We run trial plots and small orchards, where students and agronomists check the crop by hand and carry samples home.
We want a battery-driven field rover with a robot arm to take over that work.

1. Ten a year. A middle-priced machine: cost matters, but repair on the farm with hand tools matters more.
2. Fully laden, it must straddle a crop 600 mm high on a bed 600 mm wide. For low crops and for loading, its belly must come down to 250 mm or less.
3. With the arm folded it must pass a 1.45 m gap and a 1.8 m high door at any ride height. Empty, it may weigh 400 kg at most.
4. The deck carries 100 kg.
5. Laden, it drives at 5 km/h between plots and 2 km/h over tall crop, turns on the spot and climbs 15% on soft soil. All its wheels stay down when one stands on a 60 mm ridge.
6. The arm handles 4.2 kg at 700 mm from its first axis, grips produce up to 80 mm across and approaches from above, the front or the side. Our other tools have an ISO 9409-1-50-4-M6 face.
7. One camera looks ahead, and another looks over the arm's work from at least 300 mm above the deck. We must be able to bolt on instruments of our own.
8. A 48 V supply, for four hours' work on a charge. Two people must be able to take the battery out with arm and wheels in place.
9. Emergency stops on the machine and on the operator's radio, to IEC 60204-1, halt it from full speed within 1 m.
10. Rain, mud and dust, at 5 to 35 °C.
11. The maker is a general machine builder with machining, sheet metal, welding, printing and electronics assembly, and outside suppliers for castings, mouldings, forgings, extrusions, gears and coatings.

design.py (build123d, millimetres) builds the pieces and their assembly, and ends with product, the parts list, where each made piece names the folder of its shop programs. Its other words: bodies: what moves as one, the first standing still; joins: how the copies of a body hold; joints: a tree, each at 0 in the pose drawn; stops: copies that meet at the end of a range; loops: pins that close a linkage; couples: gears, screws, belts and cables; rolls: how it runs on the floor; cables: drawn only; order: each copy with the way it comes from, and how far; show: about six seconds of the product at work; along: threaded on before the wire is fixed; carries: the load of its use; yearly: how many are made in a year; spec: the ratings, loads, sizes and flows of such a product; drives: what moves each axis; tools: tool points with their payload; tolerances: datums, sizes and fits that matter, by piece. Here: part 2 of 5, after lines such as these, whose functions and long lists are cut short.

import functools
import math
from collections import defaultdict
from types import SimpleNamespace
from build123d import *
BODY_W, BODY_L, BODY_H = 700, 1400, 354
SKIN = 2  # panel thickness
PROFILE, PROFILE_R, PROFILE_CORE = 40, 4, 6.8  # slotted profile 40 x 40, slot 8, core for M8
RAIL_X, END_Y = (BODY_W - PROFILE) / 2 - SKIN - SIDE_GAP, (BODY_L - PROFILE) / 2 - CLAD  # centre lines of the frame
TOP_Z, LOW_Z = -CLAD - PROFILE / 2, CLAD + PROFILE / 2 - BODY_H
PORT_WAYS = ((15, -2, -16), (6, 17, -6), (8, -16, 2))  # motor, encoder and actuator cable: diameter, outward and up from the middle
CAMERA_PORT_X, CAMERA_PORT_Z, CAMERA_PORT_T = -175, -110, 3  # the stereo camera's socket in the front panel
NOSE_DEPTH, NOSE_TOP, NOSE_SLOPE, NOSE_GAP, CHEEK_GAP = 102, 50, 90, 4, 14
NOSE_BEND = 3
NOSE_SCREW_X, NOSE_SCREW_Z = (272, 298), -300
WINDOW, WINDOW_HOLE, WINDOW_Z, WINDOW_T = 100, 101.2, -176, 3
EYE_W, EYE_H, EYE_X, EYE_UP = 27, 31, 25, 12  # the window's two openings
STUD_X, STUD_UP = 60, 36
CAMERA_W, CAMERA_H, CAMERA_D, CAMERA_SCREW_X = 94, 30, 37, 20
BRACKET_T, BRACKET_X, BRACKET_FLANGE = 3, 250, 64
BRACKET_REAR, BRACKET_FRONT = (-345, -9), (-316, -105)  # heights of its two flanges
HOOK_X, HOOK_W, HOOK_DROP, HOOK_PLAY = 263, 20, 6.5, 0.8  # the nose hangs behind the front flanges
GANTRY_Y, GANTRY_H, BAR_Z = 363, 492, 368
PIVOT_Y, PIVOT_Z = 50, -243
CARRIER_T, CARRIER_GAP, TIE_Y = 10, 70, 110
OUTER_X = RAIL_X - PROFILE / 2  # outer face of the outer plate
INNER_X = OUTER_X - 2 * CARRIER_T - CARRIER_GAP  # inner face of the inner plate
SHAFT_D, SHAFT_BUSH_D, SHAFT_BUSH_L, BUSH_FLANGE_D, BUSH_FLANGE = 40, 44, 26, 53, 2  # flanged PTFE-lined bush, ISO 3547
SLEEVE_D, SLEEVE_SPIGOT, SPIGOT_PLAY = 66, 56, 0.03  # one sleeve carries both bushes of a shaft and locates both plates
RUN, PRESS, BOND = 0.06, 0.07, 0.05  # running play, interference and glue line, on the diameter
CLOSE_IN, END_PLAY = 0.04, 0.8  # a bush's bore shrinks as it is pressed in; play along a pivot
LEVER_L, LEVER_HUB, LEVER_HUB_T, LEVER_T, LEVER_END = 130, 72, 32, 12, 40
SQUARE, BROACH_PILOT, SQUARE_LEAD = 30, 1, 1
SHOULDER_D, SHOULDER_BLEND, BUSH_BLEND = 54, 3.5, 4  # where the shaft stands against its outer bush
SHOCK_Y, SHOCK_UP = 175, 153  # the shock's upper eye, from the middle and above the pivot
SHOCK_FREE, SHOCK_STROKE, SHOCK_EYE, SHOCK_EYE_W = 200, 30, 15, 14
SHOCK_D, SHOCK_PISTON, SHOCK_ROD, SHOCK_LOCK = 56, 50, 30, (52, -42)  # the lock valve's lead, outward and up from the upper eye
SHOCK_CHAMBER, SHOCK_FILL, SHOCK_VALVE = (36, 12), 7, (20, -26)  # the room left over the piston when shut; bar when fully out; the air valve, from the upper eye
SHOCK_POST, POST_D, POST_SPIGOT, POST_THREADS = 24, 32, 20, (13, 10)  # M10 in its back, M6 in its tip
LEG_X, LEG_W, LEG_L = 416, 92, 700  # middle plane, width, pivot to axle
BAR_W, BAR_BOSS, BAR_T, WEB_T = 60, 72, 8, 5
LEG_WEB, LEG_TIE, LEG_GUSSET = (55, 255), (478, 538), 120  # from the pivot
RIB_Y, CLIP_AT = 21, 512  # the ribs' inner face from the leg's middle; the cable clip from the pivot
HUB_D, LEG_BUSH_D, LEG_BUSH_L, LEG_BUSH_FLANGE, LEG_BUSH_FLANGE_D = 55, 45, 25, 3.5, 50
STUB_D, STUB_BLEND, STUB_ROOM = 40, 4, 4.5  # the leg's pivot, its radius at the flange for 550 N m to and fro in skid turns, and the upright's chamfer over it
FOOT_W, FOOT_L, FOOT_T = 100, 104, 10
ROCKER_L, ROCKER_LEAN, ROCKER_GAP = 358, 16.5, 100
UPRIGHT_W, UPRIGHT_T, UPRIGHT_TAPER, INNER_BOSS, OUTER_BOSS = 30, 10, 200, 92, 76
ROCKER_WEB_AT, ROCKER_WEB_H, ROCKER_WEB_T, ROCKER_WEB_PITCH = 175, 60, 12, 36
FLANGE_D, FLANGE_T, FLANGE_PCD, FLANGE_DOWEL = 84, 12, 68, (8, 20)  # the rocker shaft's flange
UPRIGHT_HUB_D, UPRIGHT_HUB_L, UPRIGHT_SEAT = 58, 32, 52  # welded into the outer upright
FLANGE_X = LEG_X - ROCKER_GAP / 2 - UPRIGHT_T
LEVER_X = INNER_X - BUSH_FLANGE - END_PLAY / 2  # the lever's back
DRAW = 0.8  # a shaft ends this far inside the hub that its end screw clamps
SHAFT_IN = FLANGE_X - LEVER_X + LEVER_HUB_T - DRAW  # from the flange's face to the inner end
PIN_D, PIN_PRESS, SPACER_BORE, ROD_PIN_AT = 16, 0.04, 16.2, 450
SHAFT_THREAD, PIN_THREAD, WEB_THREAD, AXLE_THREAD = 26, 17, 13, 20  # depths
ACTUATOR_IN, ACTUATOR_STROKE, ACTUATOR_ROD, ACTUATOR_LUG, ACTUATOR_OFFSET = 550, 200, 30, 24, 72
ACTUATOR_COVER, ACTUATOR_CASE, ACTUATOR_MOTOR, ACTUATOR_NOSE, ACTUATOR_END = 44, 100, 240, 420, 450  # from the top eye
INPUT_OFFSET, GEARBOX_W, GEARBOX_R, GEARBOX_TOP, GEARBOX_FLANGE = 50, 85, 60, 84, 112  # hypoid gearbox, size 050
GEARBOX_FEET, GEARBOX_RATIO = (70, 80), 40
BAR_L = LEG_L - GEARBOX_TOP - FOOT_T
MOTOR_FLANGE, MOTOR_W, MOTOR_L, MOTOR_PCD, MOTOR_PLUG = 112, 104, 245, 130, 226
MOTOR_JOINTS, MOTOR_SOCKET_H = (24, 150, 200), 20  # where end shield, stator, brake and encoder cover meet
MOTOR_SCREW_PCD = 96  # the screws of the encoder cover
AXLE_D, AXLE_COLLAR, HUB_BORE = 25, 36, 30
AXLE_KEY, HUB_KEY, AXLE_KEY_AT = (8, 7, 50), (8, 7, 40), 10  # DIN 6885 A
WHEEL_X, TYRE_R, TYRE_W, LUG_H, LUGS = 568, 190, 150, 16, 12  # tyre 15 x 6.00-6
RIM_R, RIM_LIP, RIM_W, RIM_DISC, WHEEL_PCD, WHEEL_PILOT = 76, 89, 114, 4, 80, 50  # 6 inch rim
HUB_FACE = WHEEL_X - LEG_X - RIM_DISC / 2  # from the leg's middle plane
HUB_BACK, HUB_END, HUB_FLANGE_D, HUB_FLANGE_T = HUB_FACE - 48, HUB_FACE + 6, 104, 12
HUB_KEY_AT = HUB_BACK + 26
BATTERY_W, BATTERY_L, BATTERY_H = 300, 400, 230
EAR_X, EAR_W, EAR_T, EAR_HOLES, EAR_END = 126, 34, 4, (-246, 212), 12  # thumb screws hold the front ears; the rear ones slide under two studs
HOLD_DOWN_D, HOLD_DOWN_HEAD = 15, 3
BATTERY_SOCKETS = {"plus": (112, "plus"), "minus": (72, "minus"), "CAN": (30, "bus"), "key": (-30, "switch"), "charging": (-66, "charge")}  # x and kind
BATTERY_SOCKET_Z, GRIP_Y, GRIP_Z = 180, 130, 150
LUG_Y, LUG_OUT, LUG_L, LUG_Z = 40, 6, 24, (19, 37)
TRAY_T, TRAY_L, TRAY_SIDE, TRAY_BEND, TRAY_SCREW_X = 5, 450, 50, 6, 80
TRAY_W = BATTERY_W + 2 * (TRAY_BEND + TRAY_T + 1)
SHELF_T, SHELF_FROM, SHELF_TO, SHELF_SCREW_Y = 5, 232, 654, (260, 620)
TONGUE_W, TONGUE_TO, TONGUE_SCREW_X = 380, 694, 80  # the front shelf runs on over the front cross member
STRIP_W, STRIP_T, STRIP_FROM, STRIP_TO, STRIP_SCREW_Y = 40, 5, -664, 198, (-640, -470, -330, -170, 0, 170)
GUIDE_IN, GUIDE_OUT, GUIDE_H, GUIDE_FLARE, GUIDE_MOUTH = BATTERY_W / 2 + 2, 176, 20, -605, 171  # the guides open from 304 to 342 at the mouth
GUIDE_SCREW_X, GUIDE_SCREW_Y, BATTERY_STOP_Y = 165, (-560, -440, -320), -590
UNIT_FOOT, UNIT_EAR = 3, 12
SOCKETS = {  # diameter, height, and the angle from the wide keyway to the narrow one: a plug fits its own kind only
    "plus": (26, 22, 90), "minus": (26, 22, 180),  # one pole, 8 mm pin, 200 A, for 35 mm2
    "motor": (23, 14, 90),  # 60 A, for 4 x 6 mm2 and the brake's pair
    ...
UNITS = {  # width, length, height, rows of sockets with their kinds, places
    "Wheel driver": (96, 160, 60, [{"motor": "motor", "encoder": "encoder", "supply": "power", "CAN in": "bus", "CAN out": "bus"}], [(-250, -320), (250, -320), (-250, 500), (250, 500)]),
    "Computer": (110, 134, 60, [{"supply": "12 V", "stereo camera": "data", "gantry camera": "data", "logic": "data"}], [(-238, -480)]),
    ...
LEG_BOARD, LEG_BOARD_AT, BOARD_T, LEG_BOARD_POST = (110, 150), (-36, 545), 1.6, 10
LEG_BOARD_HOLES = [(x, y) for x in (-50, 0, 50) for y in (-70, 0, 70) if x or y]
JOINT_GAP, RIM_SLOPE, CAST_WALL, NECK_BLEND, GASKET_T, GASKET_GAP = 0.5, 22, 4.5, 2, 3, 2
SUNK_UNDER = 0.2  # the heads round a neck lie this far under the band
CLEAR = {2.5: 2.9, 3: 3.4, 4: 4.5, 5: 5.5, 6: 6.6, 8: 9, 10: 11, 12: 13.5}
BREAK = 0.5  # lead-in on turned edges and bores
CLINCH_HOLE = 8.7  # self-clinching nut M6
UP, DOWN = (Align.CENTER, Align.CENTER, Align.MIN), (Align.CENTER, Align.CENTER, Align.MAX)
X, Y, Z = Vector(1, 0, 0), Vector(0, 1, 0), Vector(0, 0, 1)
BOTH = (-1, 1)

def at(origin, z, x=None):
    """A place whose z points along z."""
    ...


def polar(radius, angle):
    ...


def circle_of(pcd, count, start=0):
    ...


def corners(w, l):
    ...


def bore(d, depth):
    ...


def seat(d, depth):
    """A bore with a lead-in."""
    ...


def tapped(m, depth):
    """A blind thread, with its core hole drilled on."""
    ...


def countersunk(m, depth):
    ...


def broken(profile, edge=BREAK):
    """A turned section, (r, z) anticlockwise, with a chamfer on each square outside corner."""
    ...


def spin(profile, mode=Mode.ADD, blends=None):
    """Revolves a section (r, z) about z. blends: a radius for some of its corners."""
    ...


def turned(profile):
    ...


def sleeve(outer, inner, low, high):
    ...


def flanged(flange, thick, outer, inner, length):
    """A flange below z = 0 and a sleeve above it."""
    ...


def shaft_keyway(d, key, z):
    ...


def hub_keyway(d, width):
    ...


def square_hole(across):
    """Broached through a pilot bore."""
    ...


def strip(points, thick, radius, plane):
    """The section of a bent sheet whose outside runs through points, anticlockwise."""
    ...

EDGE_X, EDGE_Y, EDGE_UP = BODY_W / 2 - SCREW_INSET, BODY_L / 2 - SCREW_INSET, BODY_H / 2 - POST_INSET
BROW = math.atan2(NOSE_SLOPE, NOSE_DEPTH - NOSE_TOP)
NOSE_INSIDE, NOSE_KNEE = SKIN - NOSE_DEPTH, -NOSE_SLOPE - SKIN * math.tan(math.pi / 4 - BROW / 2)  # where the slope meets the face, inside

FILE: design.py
def make_nose_cheek():
    with BuildPart() as cheek:
        with BuildSketch() as outline:
            Polygon((-CHEEK_GAP, -SKIN), (SKIN * math.tan(BROW / 2) - NOSE_TOP, -SKIN), (NOSE_INSIDE, NOSE_KNEE), (NOSE_INSIDE, SKIN - BODY_H), (-CHEEK_GAP, SKIN - BODY_H), align=None)
            fillet([v for v in outline.vertices() if v.X < -NOSE_TOP / 2], NOSE_BEND + 0.5)
        extrude(amount=SKIN)
    return cheek.part


def make_nose_hook():
    edge, throat, back, rise = BRACKET_FRONT[1], NOSE_INSIDE + BRACKET_T + HOOK_PLAY, NOSE_INSIDE + HOOK_W, 24
    with BuildPart() as hook:
        with BuildSketch() as outline:
            Polygon((NOSE_INSIDE, NOSE_KNEE), (NOSE_INSIDE, edge + HOOK_PLAY), (throat, edge + HOOK_PLAY), (throat, edge - HOOK_DROP + 1.5), (throat + 1.5, edge - HOOK_DROP), (back, edge - HOOK_DROP),
                    (back, NOSE_KNEE + rise), (NOSE_INSIDE + rise / math.tan(BROW), NOSE_KNEE + rise), align=None)
            fillet([v for v in outline.vertices() if abs(v.Y - NOSE_KNEE) < 1 or v.X > back - 1], NOSE_BEND + 0.5)
        extrude(amount=BRACKET_T)
    return hook.part


BRACKET_DEPTH = NOSE_DEPTH - SKIN
BRACKET_EDGE = 2 * BRACKET_T + 4  # the flanges' heights run on this far into the web


def make_left_nose_bracket():
    tip = BRACKET_X + BRACKET_FLANGE
    (rear_low, rear_high), (front_low, front_high) = BRACKET_REAR, BRACKET_FRONT
    with BuildPart() as bracket:
        extrude(strip([(tip, 0), (BRACKET_X, 0), (BRACKET_X, -BRACKET_DEPTH), (tip, -BRACKET_DEPTH)], BRACKET_T, BRACKET_T + 1, Plane.XY), BODY_H, dir=-Z)
        with BuildSketch(Plane.YZ):
            Polygon((0, rear_high), (-BRACKET_EDGE, rear_high), (BRACKET_EDGE - BRACKET_DEPTH, front_high), (-BRACKET_DEPTH, front_high),
                    (-BRACKET_DEPTH, front_low), (BRACKET_EDGE - BRACKET_DEPTH, front_low), (-BRACKET_EDGE, rear_low), (0, rear_low), align=None)
        extrude(amount=BODY_W, mode=Mode.INTERSECT)
        with Locations(*[at((EDGE_X, 0, z), Y) for z in (TOP_Z, LOW_Z)]):
            bore(CLEAR[6], BRACKET_T)
        with Locations(*[at((x, -BRACKET_DEPTH, NOSE_SCREW_Z), -Y) for x in NOSE_SCREW_X]):
            bore(CLINCH_HOLE, BRACKET_T)
    return bracket.part


def make_right_nose_bracket():
    return mirror(make_left_nose_bracket(), Plane.YZ)


CAMERA_SHELF = EYE_UP - CAMERA_H / 2


def make_sensor_window():
    """z = 0 lies on the back of the nose's face, z points into the nose, y is down."""
    with BuildPart() as window:
        with BuildSketch():
            RectangleRounded(WINDOW, WINDOW, 1)
        extrude(amount=-WINDOW_T)
        with BuildSketch():
            RectangleRounded(2 * STUD_X + 16, WINDOW + 12, 6)
        extrude(amount=WINDOW_T)
        with Locations((0, -CAMERA_SHELF, 0)):
            Box(CAMERA_W, 5, CAMERA_D + WINDOW_T, align=(Align.CENTER, Align.MIN, Align.MIN))
        with BuildSketch(Plane.YZ):
            Polygon((-CAMERA_SHELF, 0), (36, 0), (36, WINDOW_T), (5 - CAMERA_SHELF, CAMERA_D), (-CAMERA_SHELF, CAMERA_D), align=None)
        extrude(amount=2, both=True)
        with Locations(*[(way * EYE_X, -EYE_UP - 1) for way in BOTH]):
            Box(EYE_W, EYE_H, 2 * WINDOW_T, mode=Mode.SUBTRACT)
        with Locations(*[(x, y, WINDOW_T) for x, y in corners(2 * STUD_X, 2 * STUD_UP)]):
            bore(4.8, WINDOW_T)
        with Locations(*[at((way * CAMERA_SCREW_X, 5 - CAMERA_SHELF, WINDOW_T + CAMERA_D / 2), Y) for way in BOTH]):
            bore(3.8, 5)
    return window.part


def make_stereo_camera():
    with BuildPart() as camera:
        with BuildSketch():
            RectangleRounded(CAMERA_W, CAMERA_H, 6)
        extrude(amount=CAMERA_D)
        with GridLocations(2 * EYE_X, 0, 2, 1):
            Cylinder(9, 4, align=DOWN)
        with Locations(*[at((way * CAMERA_SCREW_X, CAMERA_H / 2, CAMERA_D / 2), Y) for way in BOTH]):
            bore(3, 7)
        with Locations((-35, 0, CAMERA_D)):
            Cylinder(4, 5, align=UP)
    return camera.part


def make_gantry_camera():
    with BuildPart() as camera:
        with BuildSketch():
            RectangleRounded(20, 46, 4)
        extrude(amount=2)
        with Locations((0, 15, 2)):
            Box(24, 16, 18, align=UP)
            Cylinder(6, 24, align=UP)
        Hole(CLEAR[6] / 2)
    return camera.part


def make_tablet():
    with BuildPart() as tablet:
        with BuildSketch():
            RectangleRounded(240, 170, 12)
        extrude(amount=11)
        fillet(tablet.edges().group_by(Axis.Z)[0], 4)
        with Locations((0, 0, 11)):
            Box(216, 146, 1, mode=Mode.SUBTRACT)
    return tablet.part


# ================================================================ Battery and electrics
STRIP_SCREWS = [(side * EAR_X, y) for side in BOTH for y in STRIP_SCREW_Y]
GUIDE_SCREWS = [(side * GUIDE_SCREW_X, y) for side in BOTH for y in GUIDE_SCREW_Y]
FRONT_EARS, REAR_EARS = ([(side * EAR_X, y) for side in BOTH] for y in EAR_HOLES)
BATTERY_STOPS = [(side * GUIDE_SCREW_X, BATTERY_STOP_Y) for side in BOTH]
TONGUE_SCREWS = [(side * TONGUE_SCREW_X, -END_Y) for side in BOTH]
TRAY_THREADS = [(x, y) for x, y in STRIP_SCREWS if abs(y) < TRAY_L / 2]


def make_battery_tray():
    with BuildPart() as tray:
        extrude(strip([(-TRAY_W / 2, TRAY_SIDE), (-TRAY_W / 2, 0), (TRAY_W / 2, 0), (TRAY_W / 2, TRAY_SIDE)], TRAY_T, TRAY_BEND, Plane.XZ), TRAY_L / 2, both=True)
        with Locations((0, 0, TRAY_T)):
            for spots, d in ((corners(2 * TRAY_SCREW_X, 2 * TIE_Y), CLEAR[6]), (REAR_EARS, CLINCH_HOLE), (TRAY_THREADS, 4)):
                with Locations(*spots):
                    bore(d, TRAY_T)
    return tray.part


STRIP_SINK = 0.4  # the screws' heads lie this far under the sliding face


def make_slide_strip():
    with BuildPart() as slide:
        with BuildSketch():
            with Locations((0, (STRIP_FROM + STRIP_TO) / 2)):
                RectangleRounded(STRIP_W, STRIP_TO - STRIP_FROM, 4)
            with Locations((0, EAR_HOLES[0])):
                Circle(CLEAR[6] / 2, mode=Mode.SUBTRACT)
        extrude(amount=STRIP_T)
        with Locations(*[(0, y, STRIP_T - STRIP_SINK) for y in STRIP_SCREW_Y]):
            countersunk(4, STRIP_T)
    return slide.part


def make_battery_guide():
    with BuildPart() as guide:
        with BuildSketch() as outline:
            Polygon((GUIDE_IN, -SHELF_FROM), (GUIDE_IN, GUIDE_FLARE), (GUIDE_MOUTH, STRIP_FROM), (GUIDE_OUT, STRIP_FROM), (GUIDE_OUT, -SHELF_FROM), align=None)
            fillet(outline.vertices(), 2)
            for d, ys in ((CLEAR[4], GUIDE_SCREW_Y), (CLEAR[6], [BATTERY_STOP_Y])):
                with Locations(*[(GUIDE_SCREW_X, y) for y in ys]):
                    Circle(d / 2, mode=Mode.SUBTRACT)
        extrude(amount=GUIDE_H)
    return guide.part


def keyed_socket(kind):
    d, height, angle = SOCKETS[kind]
    Cylinder(d / 2, height, align=UP)
    with Locations((0, 0, height)):
        bore(0.7 * d, height - 2)
        for turn, width in ((0, 0.25 * d), (angle, 0.15 * d)):
            with PolarLocations(0.35 * d, 1, turn):
                Box(0.16 * d, width, height - 2, align=DOWN, mode=Mode.SUBTRACT)
    Cylinder(0.16 * d, height - 0.5, align=UP)  # the contacts


def make_battery():
    front, rear = EAR_HOLES[0] - EAR_END, EAR_HOLES[1] + EAR_END
    with BuildPart() as battery:
        Box(BATTERY_W, BATTERY_L, BATTERY_H, align=UP)
        fillet(battery.edges().filter_by(Axis.Z), 10)
        with BuildSketch():  # holes in the front ears, open slots in the rear ones
            with Locations((0, (front + rear) / 2)), GridLocations(2 * EAR_X, 0, 2, 1):
                RectangleRounded(EAR_W, rear - front, 4)
            with Locations(*FRONT_EARS):
                Circle(CLEAR[6] / 2, mode=Mode.SUBTRACT)
            with Locations(*[(x, rear) for x, _ in REAR_EARS]):
                SlotCenterToCenter(2 * EAR_END, HOLD_DOWN_D + 1, rotation=90, mode=Mode.SUBTRACT)
        extrude(amount=EAR_T)
        with Locations((0, LUG_Y, LUG_Z[0])):
            Box(BATTERY_W + 2 * LUG_OUT, LUG_L, LUG_Z[1] - LUG_Z[0], align=UP)
        with Locations(*[(x, y, GRIP_Z) for x, y in corners(BATTERY_W, 2 * GRIP_Y)]):  # sunk grips, two for each of two people
            Box(60, 100, 36, mode=Mode.SUBTRACT)
        for x, kind in BATTERY_SOCKETS.values():
            with Locations(at((x, -BATTERY_L / 2, BATTERY_SOCKET_Z), -Y, X)):
                keyed_socket(kind)
        with BuildSketch(Plane.XY.offset(90)):  # handle
            with Locations((0, -BATTERY_L / 2)):
                RectangleRounded(130, 100, 12)
                RectangleRounded(106, 80, 6, mode=Mode.SUBTRACT)
        extrude(amount=12)
    return battery.part


STUD_H = STRIP_T + EAR_T + 0.4
HOLD_DOWN = broken(flanged(22, HOLD_DOWN_HEAD, HOLD_DOWN_D, CLEAR[6], STUD_H))


def make_battery_stud():
    return turned(HOLD_DOWN)


def unit_screws(name):
    width, length = UNITS[name][:2]
    spots = corners(width - UNIT_EAR, length - UNIT_EAR)
    return spots if width > 80 else [spots[0], spots[3]]


def unit_sockets(name):
    """Each socket's x, y and kind, by its name."""
    width, length, _, rows, _ = UNITS[name]
    across, sockets = width > 2 * length, {}
    for number, row in enumerate(rows):
        pitch, aside = ((width if across else length) - 2 * UNIT_EAR) / len(row), (number - (len(rows) - 1) / 2) * width / len(rows)
        for k, (label, kind) in enumerate(row.items()):
            sockets[label] = (*((k - (len(row) - 1) / 2) * pitch, aside)[::1 if across else -1], kind)
    return sockets


def make_unit(name):
    """A cased electrical unit on its foot, with keyed sockets on top."""
    width, length, height, _, _ = UNITS[name]
    with BuildPart() as unit:
        Box(width, length, UNIT_FOOT, align=UP)
        Box(width, length - 2 * UNIT_EAR, height, align=UP)
        chamfer(unit.edges().group_by(Axis.Z)[-1], 2)
        if width > 90:  # cooling ribs
            with Locations((0, 0, height / 2)), GridLocations(width, 10, 2, int(length / 10) - 4):
                Box(12, 5, height - 14, mode=Mode.SUBTRACT)
        for x, y, kind in unit_sockets(name).values():
            with Locations((x, y, height)):
                keyed_socket(kind)
        with Locations(*unit_screws(name)):
            Hole(CLEAR[4] / 2)
    return unit.part


def shelf_threads(way):
    units = [(x + dx, y + dy) for name, unit in UNITS.items() for x, y in unit[4] for dx, dy in unit_screws(name)]
    return [(x, y) for x, y in units + STRIP_SCREWS + GUIDE_SCREWS if y * way > SHELF_FROM]


LEG_BOARD_POSTS = [(LEG_BOARD_AT[0] + x, LEG_BOARD_AT[1] + y) for x, y in LEG_BOARD_HOLES]


def shelf(way):
    with BuildSketch() as outline:
        with Locations((0, way * (SHELF_FROM + SHELF_TO) / 2)):
            RectangleRounded(2 * RAIL_X + PROFILE - 4, SHELF_TO - SHELF_FROM, 6)
        with Locations(*[(side * RAIL_X, way * y) for side in BOTH for y in SHELF_SCREW_Y]):
            Circle(CLEAR[6] / 2, mode=Mode.SUBTRACT)
        with Locations(*shelf_threads(way)):
            Circle(2, mode=Mode.SUBTRACT)
    extrude(outline.sketch, SHELF_T)


def make_front_shelf():
    with BuildPart() as plate:
        shelf(-1)
        with BuildSketch():
            with Locations((0, -SHELF_TO)):
                RectangleRounded(TONGUE_W, 2 * (TONGUE_TO - SHELF_TO), 6)
                Rectangle(TONGUE_W, TONGUE_TO - SHELF_TO, align=(Align.CENTER, Align.MIN), mode=Mode.SUBTRACT)
        extrude(amount=SHELF_T)
        for spots, d in ((TONGUE_SCREWS, CLEAR[6]), (FRONT_EARS + BATTERY_STOPS, CLINCH_HOLE)):
            with Locations(*spots):
                Hole(d / 2)
    return plate.part


def make_rear_shelf():
    with BuildPart() as plate:
        shelf(1)
        with Locations(*LEG_BOARD_POSTS):
            Hole(1.5)
        with Locations(*[(side * RAIL_X, GANTRY_Y) for side in BOTH]):
            Hole(CLEAR[10] / 2)
    return plate.part


def make_leg_board():
    with BuildPart() as board:
        Box(*LEG_BOARD, BOARD_T, align=UP)
        with Locations(*LEG_BOARD_HOLES):
            Hole(1.6)
    return board.part


# Stop button
STOP_D = 22  # threaded body in the hole
STOP_COLLAR = 29.5  # collar diameter
STOP_COLLAR_H = 11  # collar height
STOP_HEAD = 40  # mushroom head diameter
STOP_HEAD_H = 19  # head height
STOP_RISE = 39  # head's top above the panel, without a key
STOP_TRAVEL = 5  # travel to the latch
STOP_KEY_D = 0  # lock barrel in the head, 0 for twist release
STOP_PANEL = 2  # panel thickness that it is drawn for
STOP_MAX_PANEL = 5  # thickest panel
STOP_NUT = 29  # fixing ring diameter
STOP_NUT_H = 6  # fixing ring height
STOP_DEEP = 47  # depth behind the panel's front, without solder tabs
STOP_BLOCK_W = 10  # width of one contact block
STOP_BLOCK_L = 38  # length of the contact blocks
STOP_BLOCKS = 2  # contact blocks side by side
STOP_SCREW = 5.5  # head of a terminal screw, turned from behind (0: solder tabs)
STOP_TERM_W = 0  # solder tab's width (0: screw terminals)
STOP_TERM_T = 0  # solder tab's thickness
STOP_TERM_L = 0  # solder tab's length


def make_stop_body():
    with BuildPart() as body:
        Cylinder(STOP_COLLAR / 2, STOP_COLLAR_H, align=(Align.CENTER, Align.CENTER, Align.MIN))
        fillet(body.edges().group_by(Axis.Z)[-1], 1.2)
        Cylinder(STOP_D / 2, STOP_MAX_PANEL + STOP_NUT_H + 2, rotation=(180, 0, 0), align=(Align.CENTER, Align.CENTER, Align.MIN))
        with Locations((0, 0, STOP_COLLAR_H)):
            Cylinder(0.41 * STOP_D + 0.15, 2 * STOP_TRAVEL + 2, mode=Mode.SUBTRACT)  # the head's stem slides here
    return body.part


def make_stop_head():
    with BuildPart() as head:
        with Locations((0, 0, STOP_RISE - STOP_HEAD_H / 2)):
            Cylinder(STOP_HEAD / 2, STOP_HEAD_H)
        fillet(head.edges().group_by(Axis.Z)[-1], 0.5 * STOP_HEAD_H)
        fillet(head.edges().group_by(Axis.Z)[0], 1.5)
        with Locations((0, 0, STOP_COLLAR_H - 0.8)):
            Cylinder(0.41 * STOP_D, STOP_RISE - STOP_COLLAR_H - 2, align=(Align.CENTER, Align.CENTER, Align.MIN))
        if STOP_KEY_D:
            with Locations((0, 0, STOP_RISE - 1)):
                Cylinder(STOP_KEY_D / 2, 5, align=(Align.CENTER, Align.CENTER, Align.MIN))
            with Locations((0, 0, STOP_RISE + 4)):
                Box(2, 0.55 * STOP_KEY_D, 6, mode=Mode.SUBTRACT)  # keyway
        else:
            with BuildSketch(Plane.XY.offset(STOP_RISE)):  # arrows that show the way to turn
                for a in (0, 120, 240):
                    SlotArc(CenterArc((0, 0), 0.19 * STOP_HEAD, a, 60), 0.035 * STOP_HEAD)
                    with Locations(Location((0.19 * STOP_HEAD * math.cos(math.radians(a)), 0.19 * STOP_HEAD * math.sin(math.radians(a)), 0), (0, 0, a + 30))):
                        RegularPolygon(0.07 * STOP_HEAD, 3)
            extrude(amount=-0.7, mode=Mode.SUBTRACT)
    return head.part


def make_ring_nut():
    with BuildPart() as nut:
        with Locations((0, 0, -STOP_PANEL - STOP_NUT_H / 2)):
            Cylinder(STOP_NUT / 2, STOP_NUT_H)
            with PolarLocations(STOP_NUT / 2, 12):
                Cylinder(0.05 * STOP_NUT, STOP_NUT_H, mode=Mode.SUBTRACT)
            Cylinder(STOP_D / 2, STOP_NUT_H, mode=Mode.SUBTRACT)
    return nut.part


def make_stop_contacts():
    top = -STOP_MAX_PANEL - STOP_NUT_H - 2
    with BuildPart() as contacts:
        with Locations((0, 0, top - 3)):
            Box(STOP_COLLAR, STOP_COLLAR, 6)  # coupling on the body's end
        fillet(contacts.edges().filter_by(Axis.Z), 2)
        with Locations((0, 0, (top - 6 - STOP_DEEP) / 2)):
            with GridLocations(STOP_BLOCK_W, 0, STOP_BLOCKS, 1):
                Box(STOP_BLOCK_W - 0.3, STOP_BLOCK_L, STOP_DEEP + top - 6)
        if STOP_SCREW:
            with GridLocations(STOP_BLOCK_W, STOP_BLOCK_L, STOP_BLOCKS, 2):
                with Locations((0, 0, 8 - STOP_DEEP)):
                    Box(4.5, 12, 4.5, mode=Mode.SUBTRACT)  # the wire goes in at the block's end
            with GridLocations(STOP_BLOCK_W, STOP_BLOCK_L - 10, STOP_BLOCKS, 2):
                with Locations((0, 0, -STOP_DEEP)):
                    Cylinder(STOP_SCREW / 2 + 0.5, 6, mode=Mode.SUBTRACT)
                with Locations((0, 0, 2.2 - STOP_DEEP)):
                    Cylinder(STOP_SCREW / 2, 2.4)  # terminal screw, sunk
                with Locations((0, 0, 1 - STOP_DEEP)):
                    Box(STOP_SCREW, 1, 1.6, mode=Mode.SUBTRACT)
        else:
            with Locations((0, 0, -STOP_DEEP - STOP_TERM_L / 2)):
                with GridLocations(STOP_BLOCK_W, STOP_BLOCK_L - 1.6 * STOP_TERM_W, STOP_BLOCKS, 2):
                    Box(STOP_TERM_W, STOP_TERM_T, STOP_TERM_L)
    return contacts.part


# Key switch
KEY_BEZEL = 30  # bezel diameter
KEY_RIM = 9  # bezel height above the panel
KEY_FACE = 19  # diameter of the turning part in the bezel
KEY_TALL = 42  # highest point above the panel
KEY_DRAWN = 45
KEY_PANEL = 2  # panel thickness that the nut is drawn for
KEY_BLOCKS = 1  # contact blocks, side by side
KEY_DEPTH = 45  # depth behind the panel's front, without wires


def make_key_head():
    with BuildPart() as head:
        with Locations((0, 0, KEY_RIM / 2)):
            Cylinder(KEY_BEZEL / 2, KEY_RIM)
        chamfer(head.edges().group_by(Axis.Z)[-1], 1.5)
        with Locations((0, 0, -8)):
            Cylinder(11, 16)  # M22 barrel through the panel
        with Locations((0, 11.5, -0.4 * KEY_PANEL)):
            Box(3, 2.4, 0.8 * KEY_PANEL)  # lug that sits in the hole's notch
        with Locations((0, 0, KEY_RIM / 2 + 1)):
            Cylinder(KEY_FACE / 2 + 0.15, KEY_RIM - 2, mode=Mode.SUBTRACT)  # pocket for the turning part
        with Locations((0, 0, -9)):
            Cylinder(8, 14, mode=Mode.SUBTRACT)
    return head.part


def make_key_nut():
    with BuildPart() as nut:
        with Locations((0, 0, -KEY_PANEL - 2.5)):
            Cylinder(14.3, 5)
            Cylinder(11, 5, mode=Mode.SUBTRACT)
            with PolarLocations(14.6, 12):
                Cylinder(1.2, 5, mode=Mode.SUBTRACT)  # grips for the ring spanner
    return nut.part


def make_key_lock():
    with BuildPart() as lock:
        with Locations((0, 0, KEY_RIM / 2 + 1.75)):
            Cylinder(KEY_FACE / 2, KEY_RIM - 0.5)
        chamfer(lock.edges().group_by(Axis.Z)[-1], 0.6)
        with Locations((0, 0, (KEY_RIM + KEY_TALL) / 2 - 6)):
            Box(2, 8, KEY_TALL - KEY_RIM - 12)  # the key's blade
        with BuildSketch(Plane.YZ):
            with Locations((0, KEY_TALL - 10)):
                RectangleRounded(24, 20, 7)
            with Locations((0, KEY_TALL - 5)):
                Circle(2.5, mode=Mode.SUBTRACT)  # for a key ring
        extrude(amount=1, both=True)
    return lock.part.rotate(Axis.Z, KEY_DRAWN)


def make_key_contacts():
    deep = KEY_DEPTH - 20
    with BuildPart() as block:
        with Locations((0, 0, -16)):
            Box(30, 34, 8)  # carrier, clamped on the barrel
        with Locations((0, 0, -14)):
            Cylinder(11.05, 4, mode=Mode.SUBTRACT)
        with Locations((0, 0, -20 - deep / 2)):
            with GridLocations(20, 1, KEY_BLOCKS, 1):
                Box(9.8, 40, deep)
        with Locations((0, 0, -KEY_DEPTH)):
            with GridLocations(20, 30, KEY_BLOCKS, 2):
                Cylinder(3.3, 8, mode=Mode.SUBTRACT)
        with Locations((0, 0, -KEY_DEPTH + 3)):
            with GridLocations(20, 30, KEY_BLOCKS, 2):
                Cylinder(2.9, 2)  # terminal screws
                with Locations((0, 0, -1)):
                    Box(5, 0.8, 1.2, mode=Mode.SUBTRACT)
        with Locations((0, 0, -KEY_DEPTH + 8)):
            with GridLocations(20, 40, KEY_BLOCKS, 2):
                Box(5, 8, 4, mode=Mode.SUBTRACT)  # wire entries
    return block.part


# Charging socket, aerial and camera socket, each with a barrel and a ring nut like the stop button's
BARREL_L, KEY_BLOCK_L = 16, 40


def panel_fitting(d, height, edge):
    with BuildPart() as fitting:
        Cylinder(d / 2, height, align=UP)
        fillet(fitting.edges().group_by(Axis.Z)[-1], edge)
        Cylinder(STOP_D / 2, BARREL_L, align=DOWN)
    return fitting.part


def make_charging_socket():
    return panel_fitting(32, 18, 2)  # with its cap on


def make_aerial():
    return panel_fitting(48, 16, 8)


def make_camera_socket():
    """Takes a plug on each side of the front panel."""
    with BuildPart() as coupler:
        add(panel_fitting(30, CAMERA_PORT_T, 1))
        with Locations((0, 0, CAMERA_PORT_T), at((0, 0, -BARREL_L), -Z)):
            keyed_socket("data")
    return coupler.part


# ================================================================ Carriers, rockers and shocks
CARRIER_BOLTS = [(way * TIE_Y, z - PIVOT_Z) for way in BOTH for z in (TOP_Z, LOW_Z)]
CARRIER_SLEEVES = [(way * PIVOT_Y, 0) for way in BOTH]
CARRIER_POSTS = [(way * SHOCK_Y, SHOCK_UP) for way in BOTH]


def make_carrier_plate():
    top, low, side = TOP_Z - PIVOT_Z + 18, LOW_Z - PIVOT_Z - 18, TIE_Y + 22
    half = [(side, low), (side, 50), (SHOCK_Y + 22, SHOCK_UP - 15), (SHOCK_Y + 22, SHOCK_UP + 20), (side, top)]
    with BuildPart() as plate:
        with BuildSketch() as outline:
            Polygon(*half, *[(-y, z) for y, z in reversed(half)], align=None)
            fillet(outline.vertices(), 12)
            with Locations((0, 125)):
                RectangleRounded(180, 150, 30, mode=Mode.SUBTRACT)
        extrude(amount=CARRIER_T)
        with Locations(*[at((y, z, 0), -Z) for y, z in CARRIER_SLEEVES]):
            seat(SLEEVE_SPIGOT, CARRIER_T)
        with Locations((0, 0, CARRIER_T)), Locations(*CARRIER_POSTS):
            seat(POST_SPIGOT, CARRIER_T)
        with Locations(*CARRIER_BOLTS):
            Hole(CLEAR[8] / 2)
    return plate.part


CARRIER_SPACER = broken(sleeve(32, CLEAR[8], 0, CARRIER_GAP))
SLEEVE_L, SLEEVE_SEAT = CARRIER_GAP + 2 * CARRIER_T, (SLEEVE_SPIGOT - SPIGOT_PLAY) / 2
BEARING_SLEEVE = broken([(SHAFT_BUSH_D / 2, 0), (SLEEVE_SEAT, 0), (SLEEVE_SEAT, CARRIER_T), (SLEEVE_D / 2, CARRIER_T), (SLEEVE_D / 2, SLEEVE_L - CARRIER_T), (SLEEVE_SEAT, SLEEVE_L - CARRIER_T),
                         (SLEEVE_SEAT, SLEEVE_L), (SHAFT_BUSH_D / 2, SLEEVE_L)])

LEVER_PIN, JOURNAL_L = SHOCK_POST - (INNER_X - LEVER_X) - LEVER_T, SHOCK_EYE_W + END_PLAY
STUB_L = UPRIGHT_T + ROCKER_GAP
SHAFT_SHOULDER, SHAFT_OUT = OUTER_X + BUSH_FLANGE + END_PLAY / 2 - FLANGE_X, STUB_L + UPRIGHT_HUB_L - DRAW
JOURNAL_R, STUB_R, SQUARE_TIP = (SHAFT_D - RUN) / 2, (STUB_D - RUN) / 2, (SQUARE - SQUARE_LEAD) / 2
ROCKER_SHAFT = broken([(0, -SHAFT_IN), (SQUARE_TIP, -SHAFT_IN), (JOURNAL_R, 2 * SQUARE_LEAD - SHAFT_IN), (JOURNAL_R, SHAFT_SHOULDER), (SHOULDER_D / 2, SHAFT_SHOULDER), (SHOULDER_D / 2, -FLANGE_T),
                       (FLANGE_D / 2, -FLANGE_T), (FLANGE_D / 2, 0), (STUB_R, 0), (STUB_R, SHAFT_OUT - 2 * SQUARE_LEAD), (SQUARE_TIP, SHAFT_OUT), (0, SHAFT_OUT)])  # a cone at each end leads its square in
SHAFT_BLENDS = {(STUB_R, 0): STUB_BLEND, (JOURNAL_R, SHAFT_SHOULDER): SHOULDER_BLEND, (SHOULDER_D / 2, -FLANGE_T): 2}
SHAFT_SQUARES = ((LEVER_X - FLANGE_X, -SHAFT_IN), (STUB_L, SHAFT_OUT))  # shoulder and end
FLANGE_SCREWS, FLANGE_DOWELS = circle_of(FLANGE_PCD, 6), circle_of(FLANGE_PCD, 3, 30)
HUB_PILOT, HUB_SPIGOT = (SQUARE + BROACH_PILOT) / 2, (UPRIGHT_SEAT - 2 * BOND) / 2
UPRIGHT_HUB = broken([(HUB_PILOT, 0), (HUB_SPIGOT, 0), (HUB_SPIGOT, UPRIGHT_T), (UPRIGHT_HUB_D / 2, UPRIGHT_T), (UPRIGHT_HUB_D / 2, UPRIGHT_HUB_L), (HUB_PILOT, UPRIGHT_HUB_L)])


def make_carrier_spacer():
    return turned(CARRIER_SPACER)


def make_bearing_sleeve():
    return turned(BEARING_SLEEVE)


def make_shaft_bush():
    mouth, *wall = flanged(BUSH_FLANGE_D, BUSH_FLANGE, SHAFT_BUSH_D + PRESS, SHAFT_D, SHAFT_BUSH_L - BUSH_FLANGE)
    with BuildPart() as bush:
        spin([mouth, *broken([mouth, *wall])[2:]], blends={mouth: BUSH_BLEND})
    return bush.part


def post_section(plate, collar):
    """A spigot in the plate below z = 0, a collar, and the journal of the shock's eye."""
    spigot, journal = (POST_SPIGOT - 0.03) / 2, (SHOCK_EYE - RUN) / 2
    return broken([(0, DRAW - plate), (spigot, DRAW - plate), (spigot, 0), (POST_D / 2, 0), (POST_D / 2, collar), (journal, collar), (journal, collar + JOURNAL_L), (0, collar + JOURNAL_L)])


def shock_journal(plate, collar):
    spin(post_section(plate, collar))
    for m, depth, place in zip((10, 6), POST_THREADS, (at((0, 0, DRAW - plate), -Z), Pos(0, 0, collar + JOURNAL_L))):
        with Locations(place):
            tapped(m, depth)


def make_shock_post():
    with BuildPart() as piece:
        shock_journal(CARRIER_T, SHOCK_POST)
    return piece.part


def make_lever_pin():
    with BuildPart() as piece:
        shock_journal(LEVER_T, LEVER_PIN)
    return piece.part


def make_rocker_shaft():
    with BuildPart() as shaft:
        spin(ROCKER_SHAFT, blends=SHAFT_BLENDS)
        for d, spots in ((8, FLANGE_SCREWS), (FLANGE_DOWEL[0], FLANGE_DOWELS)):
            with Locations(*spots):
                bore(d, FLANGE_T)
        with Locations((0, 0, SHAFT_OUT), at((0, 0, -SHAFT_IN), -Z)):
            tapped(12, SHAFT_THREAD)
        for shoulder, end in SHAFT_SQUARES:
            with BuildSketch(Plane.XY.offset(shoulder)) as flats:
                Circle(SHAFT_D)
                Rectangle(SQUARE - RUN, SQUARE - RUN, mode=Mode.SUBTRACT)
            extrude(flats.sketch, end - shoulder, mode=Mode.SUBTRACT)
    return shaft.part


def make_shock_lever():
    with BuildPart() as lever:
        with BuildSketch():
            with BuildLine():
                lean = math.degrees(math.asin((LEVER_HUB - LEVER_END) / 2 / LEVER_L))
                hub = CenterArc((0, 0), LEVER_HUB / 2, 90 - lean, 180 + 2 * lean)
                end = CenterArc((LEVER_L, 0), LEVER_END / 2, lean - 90, 180 - 2 * lean)
                Line(hub @ 1, end @ 0)
                Line(end @ 1, hub @ 0)
            make_face()
        extrude(amount=LEVER_T)
        Cylinder(LEVER_HUB / 2, LEVER_HUB_T, align=UP)
        with Locations((0, 0, LEVER_HUB_T)):
            seat(SQUARE + BROACH_PILOT, LEVER_HUB_T)
        square_hole(SQUARE)
        with Locations((LEVER_L, 0, LEVER_T)):
            seat(POST_SPIGOT, LEVER_T)
    return lever.part


def eye(outside, width, hole):
    """A lug on the origin, bored along x."""
    Cylinder(outside / 2, width, rotation=(0, 90, 0))
    Cylinder(hole / 2, 4 * width, rotation=(0, 90, 0), mode=Mode.SUBTRACT)


def make_shock_body():
    out, bore, guide = SHOCK_D / 2, SHOCK_PISTON / 2 + 0.1, SHOCK_ROD / 2 + 0.05
    (chamber, deep), shut = SHOCK_CHAMBER, -62
    with BuildPart() as body:
        spin([(0, -22), (0, shut + deep), (chamber / 2, shut + deep), (chamber / 2, shut), (bore, shut), (bore, -70 - SHOCK_STROKE), (guide, -70 - SHOCK_STROKE), (guide, -122), (out - 4, -122),
              (out, -114), (out, -30), (out - 8, -22)])
        Box(SHOCK_EYE_W, 22, 23, align=DOWN)
        eye(28, SHOCK_EYE_W, SHOCK_EYE)
        with Locations(at((0, *SHOCK_LOCK), Y)):
            Cylinder(10, SHOCK_LOCK[0] - out + 4, align=DOWN)  # solenoid of the lock valve
        with Locations(at((0, *SHOCK_VALVE), Y + Z)):
            Cylinder(4, 24, align=UP)  # air valve; it points up at a hatch
    return body.part


def make_shock_rod():
    piston = SHOCK_FREE - 70 - SHOCK_STROKE
    with BuildPart() as rod:
        spin([(0, 20), (11, 20), (SHOCK_ROD / 2, 24), (SHOCK_ROD / 2, piston), (SHOCK_PISTON / 2, piston), (SHOCK_PISTON / 2, piston + 8), (0, piston + 8)])
        Box(SHOCK_EYE_W, 20, 21, align=UP)
        eye(28, SHOCK_EYE_W, SHOCK_EYE)
    return rod.part


WEB_SCREWS = [(0, ROCKER_WEB_AT + way * ROCKER_WEB_PITCH / 2) for way in BOTH]


def upright(boss, hole):
    with BuildSketch() as outline:
        with Locations((0, ROCKER_L / 2)):
            SlotCenterToCenter(ROCKER_L, UPRIGHT_W, rotation=90)
        Polygon((-0.35 * boss, 0), (0.35 * boss, 0), (UPRIGHT_W / 2, UPRIGHT_TAPER), (-UPRIGHT_W / 2, UPRIGHT_TAPER), align=None)
        Circle(boss / 2)
        fillet([v for v in outline.vertices() if 5 < v.Y < 100], 15)
        with Locations(*WEB_SCREWS):
            Circle(CLEAR[6] / 2, mode=Mode.SUBTRACT)
    extrude(outline.sketch, UPRIGHT_T)
    for y, d in ((0, hole), (ROCKER_L, PIN_D)):
        with Locations((0, y, UPRIGHT_T)):
            seat(d, UPRIGHT_T)


def make_inner_upright():
    with BuildPart() as bar:
        upright(INNER_BOSS, STUB_D)
        Cone(STUB_D / 2 + STUB_ROOM, STUB_D / 2 - BREAK, STUB_ROOM + BREAK, align=UP, mode=Mode.SUBTRACT)
        with Locations((0, 0, UPRIGHT_T)):
            with Locations(*FLANGE_SCREWS):
                countersunk(8, UPRIGHT_T)
            with Locations(*FLANGE_DOWELS):
                bore(FLANGE_DOWEL[0], UPRIGHT_T)
    return bar.part


def make_outer_upright():
    with BuildPart() as bar:
        upright(OUTER_BOSS, UPRIGHT_SEAT)
    return bar.part


def make_upright_hub():
    with BuildPart() as hub:
        spin(UPRIGHT_HUB)
        square_hole(SQUARE)
    return hub.part


def make_rocker_web():
    with BuildPart() as web:
        Box(ROCKER_GAP, ROCKER_WEB_T, ROCKER_WEB_H)
        with Locations(*[at((x, 0, z), X * x) for x, z in corners(ROCKER_GAP, ROCKER_WEB_PITCH)]):
            tapped(6, WEB_THREAD)
    return web.part


def pin_section(grip):
    """Tight in the bar under its head, so that only the actuator's bushed eye turns on it; its tip is tapered."""
    tight, free, end = (PIN_D + PIN_PRESS) / 2, (PIN_D - RUN) / 2, grip + END_PLAY
    return broken([(0, -4), (11, -4), (11, 0), (tight, 0), (tight, BAR_T - 0.5), (free, BAR_T), (free, end - 2), (free - 1, end), (0, end)])


TOP_GRIP, BAR_GAP = ROCKER_GAP + 2 * UPRIGHT_T, LEG_W - 2 * BAR_T
TOP_SPACER_L, ROD_SPACER_L = (ROCKER_GAP - ACTUATOR_LUG - END_PLAY) / 2, (BAR_GAP - ACTUATOR_ROD - END_PLAY) / 2
TOP_SPACER, ROD_SPACER = (broken(sleeve(24, SPACER_BORE, 0, length)) for length in (TOP_SPACER_L, ROD_SPACER_L))


def pin(grip):
    spin(pin_section(grip))
    with Locations((0, 0, grip + END_PLAY)):
        tapped(8, PIN_THREAD)


def make_top_pin():
    with BuildPart() as piece:
        pin(TOP_GRIP)
    return piece.part


def make_rod_pin():
    with BuildPart() as piece:
        pin(LEG_W)
    return piece.part


def make_top_spacer():
    return turned(TOP_SPACER)


def make_rod_spacer():
    return turned(ROD_SPACER)


# The actuator hangs from its top eye on the origin; the motor lies at +y.
def make_actuator_case():
    top, middle, width, length = -24, ACTUATOR_OFFSET / 2 + 2, 78, ACTUATOR_OFFSET + 74
    with BuildPart() as case:
        with BuildSketch(Plane.XY.offset(top)):
            with Locations((0, middle)):
                RectangleRounded(width, length, 30)
        extrude(amount=-top - ACTUATOR_CASE)
        fillet(case.edges().group_by(Axis.Z)[-1], 12)
        with BuildSketch(Plane.XY.offset(-ACTUATOR_COVER)):  # the gear cover's seam
            with Locations((0, middle)):
                RectangleRounded(width + 2, length + 2, 31)
                RectangleRounded(width - 2, length - 2, 29, mode=Mode.SUBTRACT)
        extrude(amount=-1, mode=Mode.SUBTRACT)
        with Locations((0, middle, top)), GridLocations(40, 86, 2, 2):  # its sunk screws
            add(turned(sleeve(9, 7, -2, 0)), mode=Mode.SUBTRACT)
            bore(3.4, 2)
        with BuildSketch(Plane.XY.offset(-ACTUATOR_CASE)):
            with Locations((0, ACTUATOR_OFFSET - 2)):
                RectangleRounded(74, 78, 30)
        extrude(amount=ACTUATOR_CASE - ACTUATOR_MOTOR)
        fillet(case.edges().group_by(Axis.Z)[0], 6)
        with Locations((0, ACTUATOR_OFFSET, -ACTUATOR_MOTOR)):
            Cylinder(6, 8, align=DOWN)  # cable gland
    return case.part


def make_actuator_eye():
    with BuildPart() as lug:
        Box(ACTUATOR_LUG, 26, 24, align=DOWN)
        eye(28, ACTUATOR_LUG, PIN_D + 0.1)
    return lug.part


def make_actuator_tube():
    with BuildPart() as tube:
        with BuildSketch(Plane.XY.offset(-ACTUATOR_CASE)):
            RectangleRounded(50, 54, 7)
            with GridLocations(50, 24, 2, 2):
                Circle(1.5, mode=Mode.SUBTRACT)
        extrude(amount=ACTUATOR_CASE - ACTUATOR_NOSE)
        with Locations((0, 0, ACTUATOR_STROKE + 30 - ACTUATOR_NOSE)):
            bore(38.1, ACTUATOR_STROKE + 30)
    return tube.part


def make_actuator_nose():
    with BuildPart() as nose:
        with BuildSketch(Plane.XY.offset(-ACTUATOR_NOSE)):
            RectangleRounded(53, 57, 8)
            Circle(ACTUATOR_ROD / 2 + 0.05, mode=Mode.SUBTRACT)
        extrude(amount=ACTUATOR_NOSE - ACTUATOR_END)
    return nose.part


def make_actuator_rod():
    nut = ACTUATOR_IN + ACTUATOR_STROKE - ACTUATOR_NOSE
    with BuildPart() as rod:
        spin([(0, -16), (13, -16), (ACTUATOR_ROD / 2, -14), (ACTUATOR_ROD / 2, nut), (19, nut), (19, nut + 30), (0, nut + 30)])
        Cylinder(PIN_D / 2 + 0.05, 2 * ACTUATOR_ROD, rotation=(0, 90, 0), mode=Mode.SUBTRACT)
    return rod.part


# ================================================================ Legs and wheels
CLIP_D = PORT_WAYS[0][0]  # diameter of the cable that it holds
CLIP_W = 12  # width of the band
CLIP_T = 1.4  # thickness of the band
CLIP_BEND = 1  # inner radius of the upper leg's bend
CLIP_M, CLIP_HOLE = 5, 5.3  # screw and its hole
CLIP_HX = 15.5  # from the cable's axis to the screw
CLIP_END = 21.5  # from the cable's axis to the legs' end


def make_clip_band():
    r, b = CLIP_D / 2 + CLIP_T / 2, CLIP_BEND + CLIP_T / 2  # to the middle of the band: the loop, the upper leg's bend
    zl, zu = r + CLIP_T / 2, 1.5 * CLIP_T + 0.2
    fall = math.asin((zl - zu - b) / (r + b))
    xb = (r + b) * math.cos(fall)
    deg = math.degrees(fall)
    with BuildPart() as band:
        with BuildLine(Plane.XZ) as path:
            Line((CLIP_END, CLIP_T / 2), (0, CLIP_T / 2))
            CenterArc((0, zl), r, -90, -270 - deg)
            CenterArc((xb, zu + b), b, 180 - deg, 90 + deg)
            Line((xb, zu), (CLIP_END, zu))
        with BuildSketch(Plane(origin=(CLIP_END, 0, CLIP_T / 2), x_dir=(0, 1, 0), z_dir=(-1, 0, 0))):
            Rectangle(CLIP_W, CLIP_T)
        sweep(path=path.line)
        with Locations((CLIP_HX, 0)):
            Cylinder(CLIP_HOLE / 2, 10, mode=Mode.SUBTRACT)
        fillet(band.edges().filter_by(Axis.Z).group_by(Axis.X)[-1], 0.4 * CLIP_W)  # the legs' rounded ends
    return band.part


HUB_SEAT = HUB_D + 0.3
LEG_HUB = broken(sleeve(HUB_D, LEG_BUSH_D, -LEG_W / 2, LEG_W / 2))
LEG_BUSH = broken(flanged(LEG_BUSH_FLANGE_D, LEG_BUSH_FLANGE, LEG_BUSH_D + PRESS, STUB_D + CLOSE_IN, LEG_BUSH_L))


def make_leg_bar():
    with BuildPart() as bar:
        with BuildSketch():
            Rectangle(BAR_W, BAR_L, align=(Align.CENTER, Align.MAX))
            Circle(BAR_BOSS / 2)
            Circle(HUB_SEAT / 2, mode=Mode.SUBTRACT)
        extrude(amount=BAR_T)
        with Locations((0, -ROD_PIN_AT, BAR_T)):
            seat(PIN_D, BAR_T)
    return bar.part


def leg_plate(length):
    with BuildPart() as plate:
        Box(BAR_GAP, length, WEB_T, align=UP)
    return plate.part


def make_leg_web():
    return leg_plate(LEG_WEB[1] - LEG_WEB[0])


CLIP_SCREW = (0, CLIP_AT + CLIP_HX - sum(LEG_TIE) / 2)


def make_leg_tie():
    with BuildPart() as tie:
        add(leg_plate(LEG_TIE[1] - LEG_TIE[0]))
        with Locations(CLIP_SCREW):
            Hole(CLIP_M / 2)
    return tie.part


def make_leg_gusset():
    return leg_plate(LEG_GUSSET)


def make_foot_plate():
    with BuildPart() as plate:
        with BuildSketch():
            RectangleRounded(FOOT_W, FOOT_L, 8)
            with Locations(*corners(*GEARBOX_FEET)):
                Circle(CLEAR[8] / 2, mode=Mode.SUBTRACT)
        extrude(amount=FOOT_T)
    return plate.part


NIPPLE = at(X * HUB_D / 2, X, Z)  # feeds the room between the bushes


def make_leg_hub():
    with BuildPart() as hub:
        spin(LEG_HUB)
        with Locations(NIPPLE):
            bore(6, HUB_D / 2)
    return hub.part


def make_leg_bush():
    return turned(LEG_BUSH)


# The gearbox lies about its output on the x axis, with its input along y and its feet at +z.
INPUT_PLANE = Plane((0, GEARBOX_FLANGE, INPUT_OFFSET), x_dir=X, z_dir=Y)


def make_gearbox_case():
    height = GEARBOX_R + GEARBOX_TOP
    with BuildPart() as case:
        with BuildSketch(Plane.YZ):
            with Locations((0, GEARBOX_TOP - height / 2)):
                RectangleRounded(2 * GEARBOX_R, height, 9)
        extrude(amount=GEARBOX_W / 2, both=True)
        with Locations(*[(0, way * GEARBOX_R, -12) for way in BOTH]), GridLocations(8, 0, 7, 1):  # cooling ribs
            Box(4.5, 14, 76, mode=Mode.SUBTRACT)
        with Locations((0, 0, -GEARBOX_R)), GridLocations(8, 0, 7, 1):
            Box(4.5, 90, 12, mode=Mode.SUBTRACT)
        for way in BOTH:
            with BuildSketch(Plane.YZ.offset(way * GEARBOX_W / 2)):  # pockets round the bearing boss, between the feet
                with Locations((0, GEARBOX_TOP - height / 2)):
                    RectangleRounded(2 * GEARBOX_R - 14, height - 14, 5)
                Circle(47, mode=Mode.SUBTRACT)
                with Locations((0, 58)):
                    Rectangle(2 * GEARBOX_R, 6, mode=Mode.SUBTRACT)
                with Locations(*[(y, z) for y in (-48, 48) for z in (-48, 68)]):
                    Circle(11, mode=Mode.SUBTRACT)
                with Locations((0, GEARBOX_TOP)):
                    Rectangle(2 * GEARBOX_R, 36, mode=Mode.SUBTRACT)
            extrude(amount=-way * 6, mode=Mode.SUBTRACT)
            with Locations(at(X * way * GEARBOX_W / 2, X * way)):
                bore(62, 2.5)  # seat of the lip seal
                with PolarLocations(40, 4, 45):
                    bore(6.8, 9)
        with BuildSketch(INPUT_PLANE):
            RectangleRounded(MOTOR_FLANGE, MOTOR_FLANGE, 8)
        extrude(amount=-12)
        with Locations(Location(INPUT_PLANE) * Pos(0, 0, -12)):
            Cone(32, 50, GEARBOX_FLANGE - 12 - GEARBOX_R, align=DOWN)
        with Locations(at((0, -GEARBOX_R, INPUT_OFFSET), -Y)):
            bore(47, 2)  # end cap of the input shaft
        with Locations(Location(INPUT_PLANE)):
            bore(95, 4)
            bore(30.1, GEARBOX_FLANGE + 45)
            with Locations((0, 0, -50)):
                bore(44.1, 12.1)  # the input shaft's bearing
            with PolarLocations(MOTOR_PCD / 2, 4, 45):
                bore(8, 12)
        with Locations((0, 0, GEARBOX_TOP)), Locations(*corners(*GEARBOX_FEET)):
            bore(8, 14)
        Cylinder(20.05, LEG_W, rotation=(0, 90, 0), mode=Mode.SUBTRACT)
        Cylinder(36, 24.2, rotation=(0, 90, 0), mode=Mode.SUBTRACT)
    return case.part


def make_gearbox_output():
    with BuildPart() as wheel:
        Cylinder(20, LEG_W)
        Cylinder(34.5, 24)
        Hole(AXLE_D / 2)
        hub_keyway(AXLE_D, AXLE_KEY[0])
    return wheel.part


def make_gearbox_seal():
    return turned([(20.1, -2.5), (31, -2.5), (31, -0.5), (20.1, -0.5), (20.1, -1), (19.7, -1.5), (20.1, -2)])  # the lip presses on the shaft


def make_gearbox_cap():
    return turned([(0, -2), (23.5, -2), (23.5, -0.5), (0, -0.5)])


def make_gearbox_pinion():
    with BuildPart() as pinion:
        spin([(0, -GEARBOX_FLANGE - 44.9), (15, -GEARBOX_FLANGE - 44.9), (15, -62.05), (22, -62.05), (22, -50.05), (15, -50.05), (15, -5), (9.5, -5), (9.5, -43), (0, -43)])
        with Locations((0, 0, -43)):
            Box(12.3, 6, 38, align=(Align.MIN, Align.CENTER, Align.MIN), mode=Mode.SUBTRACT)
    return pinion.part


def make_wheel_motor():
    with BuildPart() as motor:
        with BuildSketch():
            RectangleRounded(MOTOR_FLANGE - 2, MOTOR_FLANGE - 2, 8)
        extrude(amount=10)
        for start, end, corner_cut in ((0, MOTOR_JOINTS[1], 22), (MOTOR_JOINTS[1], MOTOR_L, 18)):
            with BuildSketch(Plane.XY.offset(start)) as body:
                Rectangle(MOTOR_W, MOTOR_W)
                chamfer(body.vertices(), corner_cut)
                fillet(body.vertices(), 8)
            extrude(amount=end - start)
        chamfer(motor.edges().group_by(Axis.Z)[-1], 2)
        for z in MOTOR_JOINTS:
            with BuildSketch(Plane.XY.offset(z)):
                Rectangle(MOTOR_W + 2, MOTOR_W + 2)
                Rectangle(MOTOR_W - 2, MOTOR_W - 2, mode=Mode.SUBTRACT)
            extrude(amount=1, mode=Mode.SUBTRACT)
        with Locations((0, 0, MOTOR_L)):
            with PolarLocations(MOTOR_SCREW_PCD / 2, 4, 45):  # the cover's sunk screws
                add(turned(sleeve(9, 7, -2, 0)), mode=Mode.SUBTRACT)
                bore(3.4, 2)
        Cylinder(47.48, 3, align=DOWN)
        with Locations((0, 0, 10)), PolarLocations(MOTOR_PCD / 2, 4, 45):
            bore(CLEAR[8], 10)
        spin([(0, -3), (9.55, -3), (9.55, 30), (26, 30), (26, 140), (9.55, 140), (9.55, 200), (0, 200)], Mode.SUBTRACT)
    return motor.part


def make_motor_socket(kind):
    d, height, _ = SOCKETS[kind]
    with BuildPart() as fitting:
        Cylinder(d / 2 + 3, MOTOR_SOCKET_H - height, align=UP)
        with Locations((0, 0, MOTOR_SOCKET_H - height)):
            keyed_socket(kind)
    return fitting.part


def make_motor_shaft():
    with BuildPart() as shaft:
        spin([(0, -42), (9.49, -42), (9.49, 30.1), (25.5, 30.1), (25.5, 139.9), (9.49, 139.9), (9.49, 198), (0, 198)])
        with Locations((0, 0, -40)):
            Box(12, 6, 32, align=(Align.MIN, Align.CENTER, Align.MIN))  # key 6 x 6
    return shaft.part


AXLE_IN, AXLE_OUT = 1 - LEG_W / 2, HUB_END - 1
AXLE = broken([(0, AXLE_IN), (AXLE_D / 2 - 0.015, AXLE_IN), (AXLE_D / 2 - 0.015, LEG_W / 2), (AXLE_COLLAR / 2, LEG_W / 2), (AXLE_COLLAR / 2, HUB_BACK),
               (HUB_BORE / 2 - 0.015, HUB_BACK), (HUB_BORE / 2 - 0.015, AXLE_OUT), (0, AXLE_OUT)])
WHEEL_HUB = broken([(HUB_BORE / 2, HUB_BACK), (26, HUB_BACK), (26, HUB_FACE - HUB_FLANGE_T), (HUB_FLANGE_D / 2, HUB_FACE - HUB_FLANGE_T), (HUB_FLANGE_D / 2, HUB_FACE),
                    (WHEEL_PILOT / 2 - 0.1, HUB_FACE), (WHEEL_PILOT / 2 - 0.1, HUB_END), (HUB_BORE / 2, HUB_END)])


def make_axle():
    with BuildPart() as axle:
        spin(AXLE)
        with Locations((0, 0, AXLE_OUT), at((0, 0, AXLE_IN), -Z)):
            tapped(10, AXLE_THREAD)
        shaft_keyway(AXLE_D, AXLE_KEY, AXLE_KEY_AT)
        shaft_keyway(HUB_BORE, HUB_KEY, HUB_KEY_AT)
    return axle.part


def make_wheel_hub():
    with BuildPart() as hub:
        spin(WHEEL_HUB)
        hub_keyway(HUB_BORE, HUB_KEY[0])
        with Locations((0, 0, HUB_FACE)), PolarLocations(WHEEL_PCD / 2, 4, 45):
            bore(10, HUB_FLANGE_T)
    return hub.part


def make_rim():
    edge = RIM_W / 2
    half = [(66, 14), (RIM_R, 30), (RIM_R, edge), (RIM_LIP - 3, edge), (RIM_LIP, edge + 5), (RIM_LIP - 2, edge + 7), (RIM_LIP - 5, edge + 2.5), (RIM_R - 2.5, edge + 2.5),
            (RIM_R - 2.5, 31), (63.5, 15), (61, RIM_DISC / 2), (WHEEL_PILOT / 2, RIM_DISC / 2)]
    with BuildPart() as rim:
        spin([(r, -z) for r, z in reversed(half)] + half)
        with PolarLocations(WHEEL_PCD / 2, 4, 45):
            Hole(CLEAR[10] / 2)
    return rim.part


def tyre_lug(way, angle):
    side = TYRE_W / 2
    outline = [(14, -10), (-4, -12), (-14, 10), (-52, 50), (-62, side + 5), (-38, side + 5), (-30, 54), (6, 16)]
    tread = [(TYRE_R, 25), (TYRE_R - 6, side - 9), (TYRE_R - 14, side), (152, side), (142, side - 6)]
    with BuildPart() as lug:
        with BuildSketch(Plane((*polar(125, angle), 0), x_dir=(*polar(1, angle + 90), 0), z_dir=(*polar(1, angle), 0))):
            Polygon(*[(y, way * z) for y, z in outline[::-way]], align=None)
        extrude(amount=TYRE_R, dir=(*polar(1, angle), 0))
        add(turned([(r, -z) for r, z in reversed(tread)] + tread), rotation=(0, 0, angle + 180), mode=Mode.INTERSECT)
    return lug.part


def make_tyre():
    crown, side, bead = TYRE_R - LUG_H, TYRE_W / 2, RIM_W / 2
    air = [(crown - 8, 15), (crown - 18, side - 19), (132, side - 8), (105, side - 14), (RIM_LIP, bead - 10), (RIM_R - 5, bead - 10)]
    lugs = [tyre_lug((-1) ** k, k * 180 / LUGS) for k in range(2 * LUGS)]
    with BuildPart() as tyre:
        with BuildSketch(Plane.XZ):
            with BuildLine():
                Polyline((RIM_LIP, -bead), (RIM_R, -bead), (RIM_R, bead), (RIM_LIP, bead))
                for way in BOTH:
                    ThreePointArc((RIM_LIP, way * bead), (132, way * (side - 1)), (crown - 12, way * (side - 13)))
                ThreePointArc((crown - 12, 13 - side), (crown, 0), (crown - 12, side - 13))
            make_face()
        revolve(axis=Axis.Z)
        add(lugs)
        spin([(r, -z) for r, z in reversed(air)] + air, Mode.SUBTRACT)
    return tyre.part


# ================================================================ Arm: housings and links
def neck_place(j, neck):
    """The middle of a housing's neck face; z points out of the neck."""
    return at((neck, 0, j.axis), X, -Z)


def rim_plane(j, lift=0):
    return Plane((0, 0, j.rim), x_dir=Y, z_dir=Z.rotate(Axis.Y, -RIM_SLOPE)).offset(lift)


def radial_places(j, z, d=None):
    """The heads of the screws that hold a spigot; z points outward."""
    return [at((x, y, z), (x, y, 0), Z) for x, y in circle_of(d or j.band_d - 2 * SUNK_UNDER, j.radials, 180 / j.radials)]


def neck_features(j, place):
    """The bore for a spigot, the seat of the band and the screw holes under it."""
    with Locations(place):
        seat(j.spigot, j.spigot_l)
        with Locations((0, 0, -j.band)):
            add(turned(sleeve(j.d + 8, j.band_d, 0, j.band)), mode=Mode.SUBTRACT)
        with Locations(*radial_places(j, -j.radial_at)):
            countersunk(j.screw, (j.band_d - j.spigot) / 2 + 1)


def housing_skin(j, neck, stock=0):
    """Barrel and neck, with stock on the mouth, the rim and the neck's face."""
    with BuildPart() as skin:
        with Locations((0, 0, -stock)):
            Cylinder(j.d / 2, j.cap + 30, rotation=(0, 0, 180), align=UP)
        with Locations(neck_place(j, neck + stock)):
            Cylinder(j.neck_d / 2, neck + stock, align=DOWN)
        fillet(skin.edges().filter_by(GeomType.BSPLINE), NECK_BLEND)
        split(bisect_by=rim_plane(j, stock), keep=Keep.BOTTOM)
    return skin.part


def ring_top(j):
    return j.seat + j.carrier_t + j.ring_l
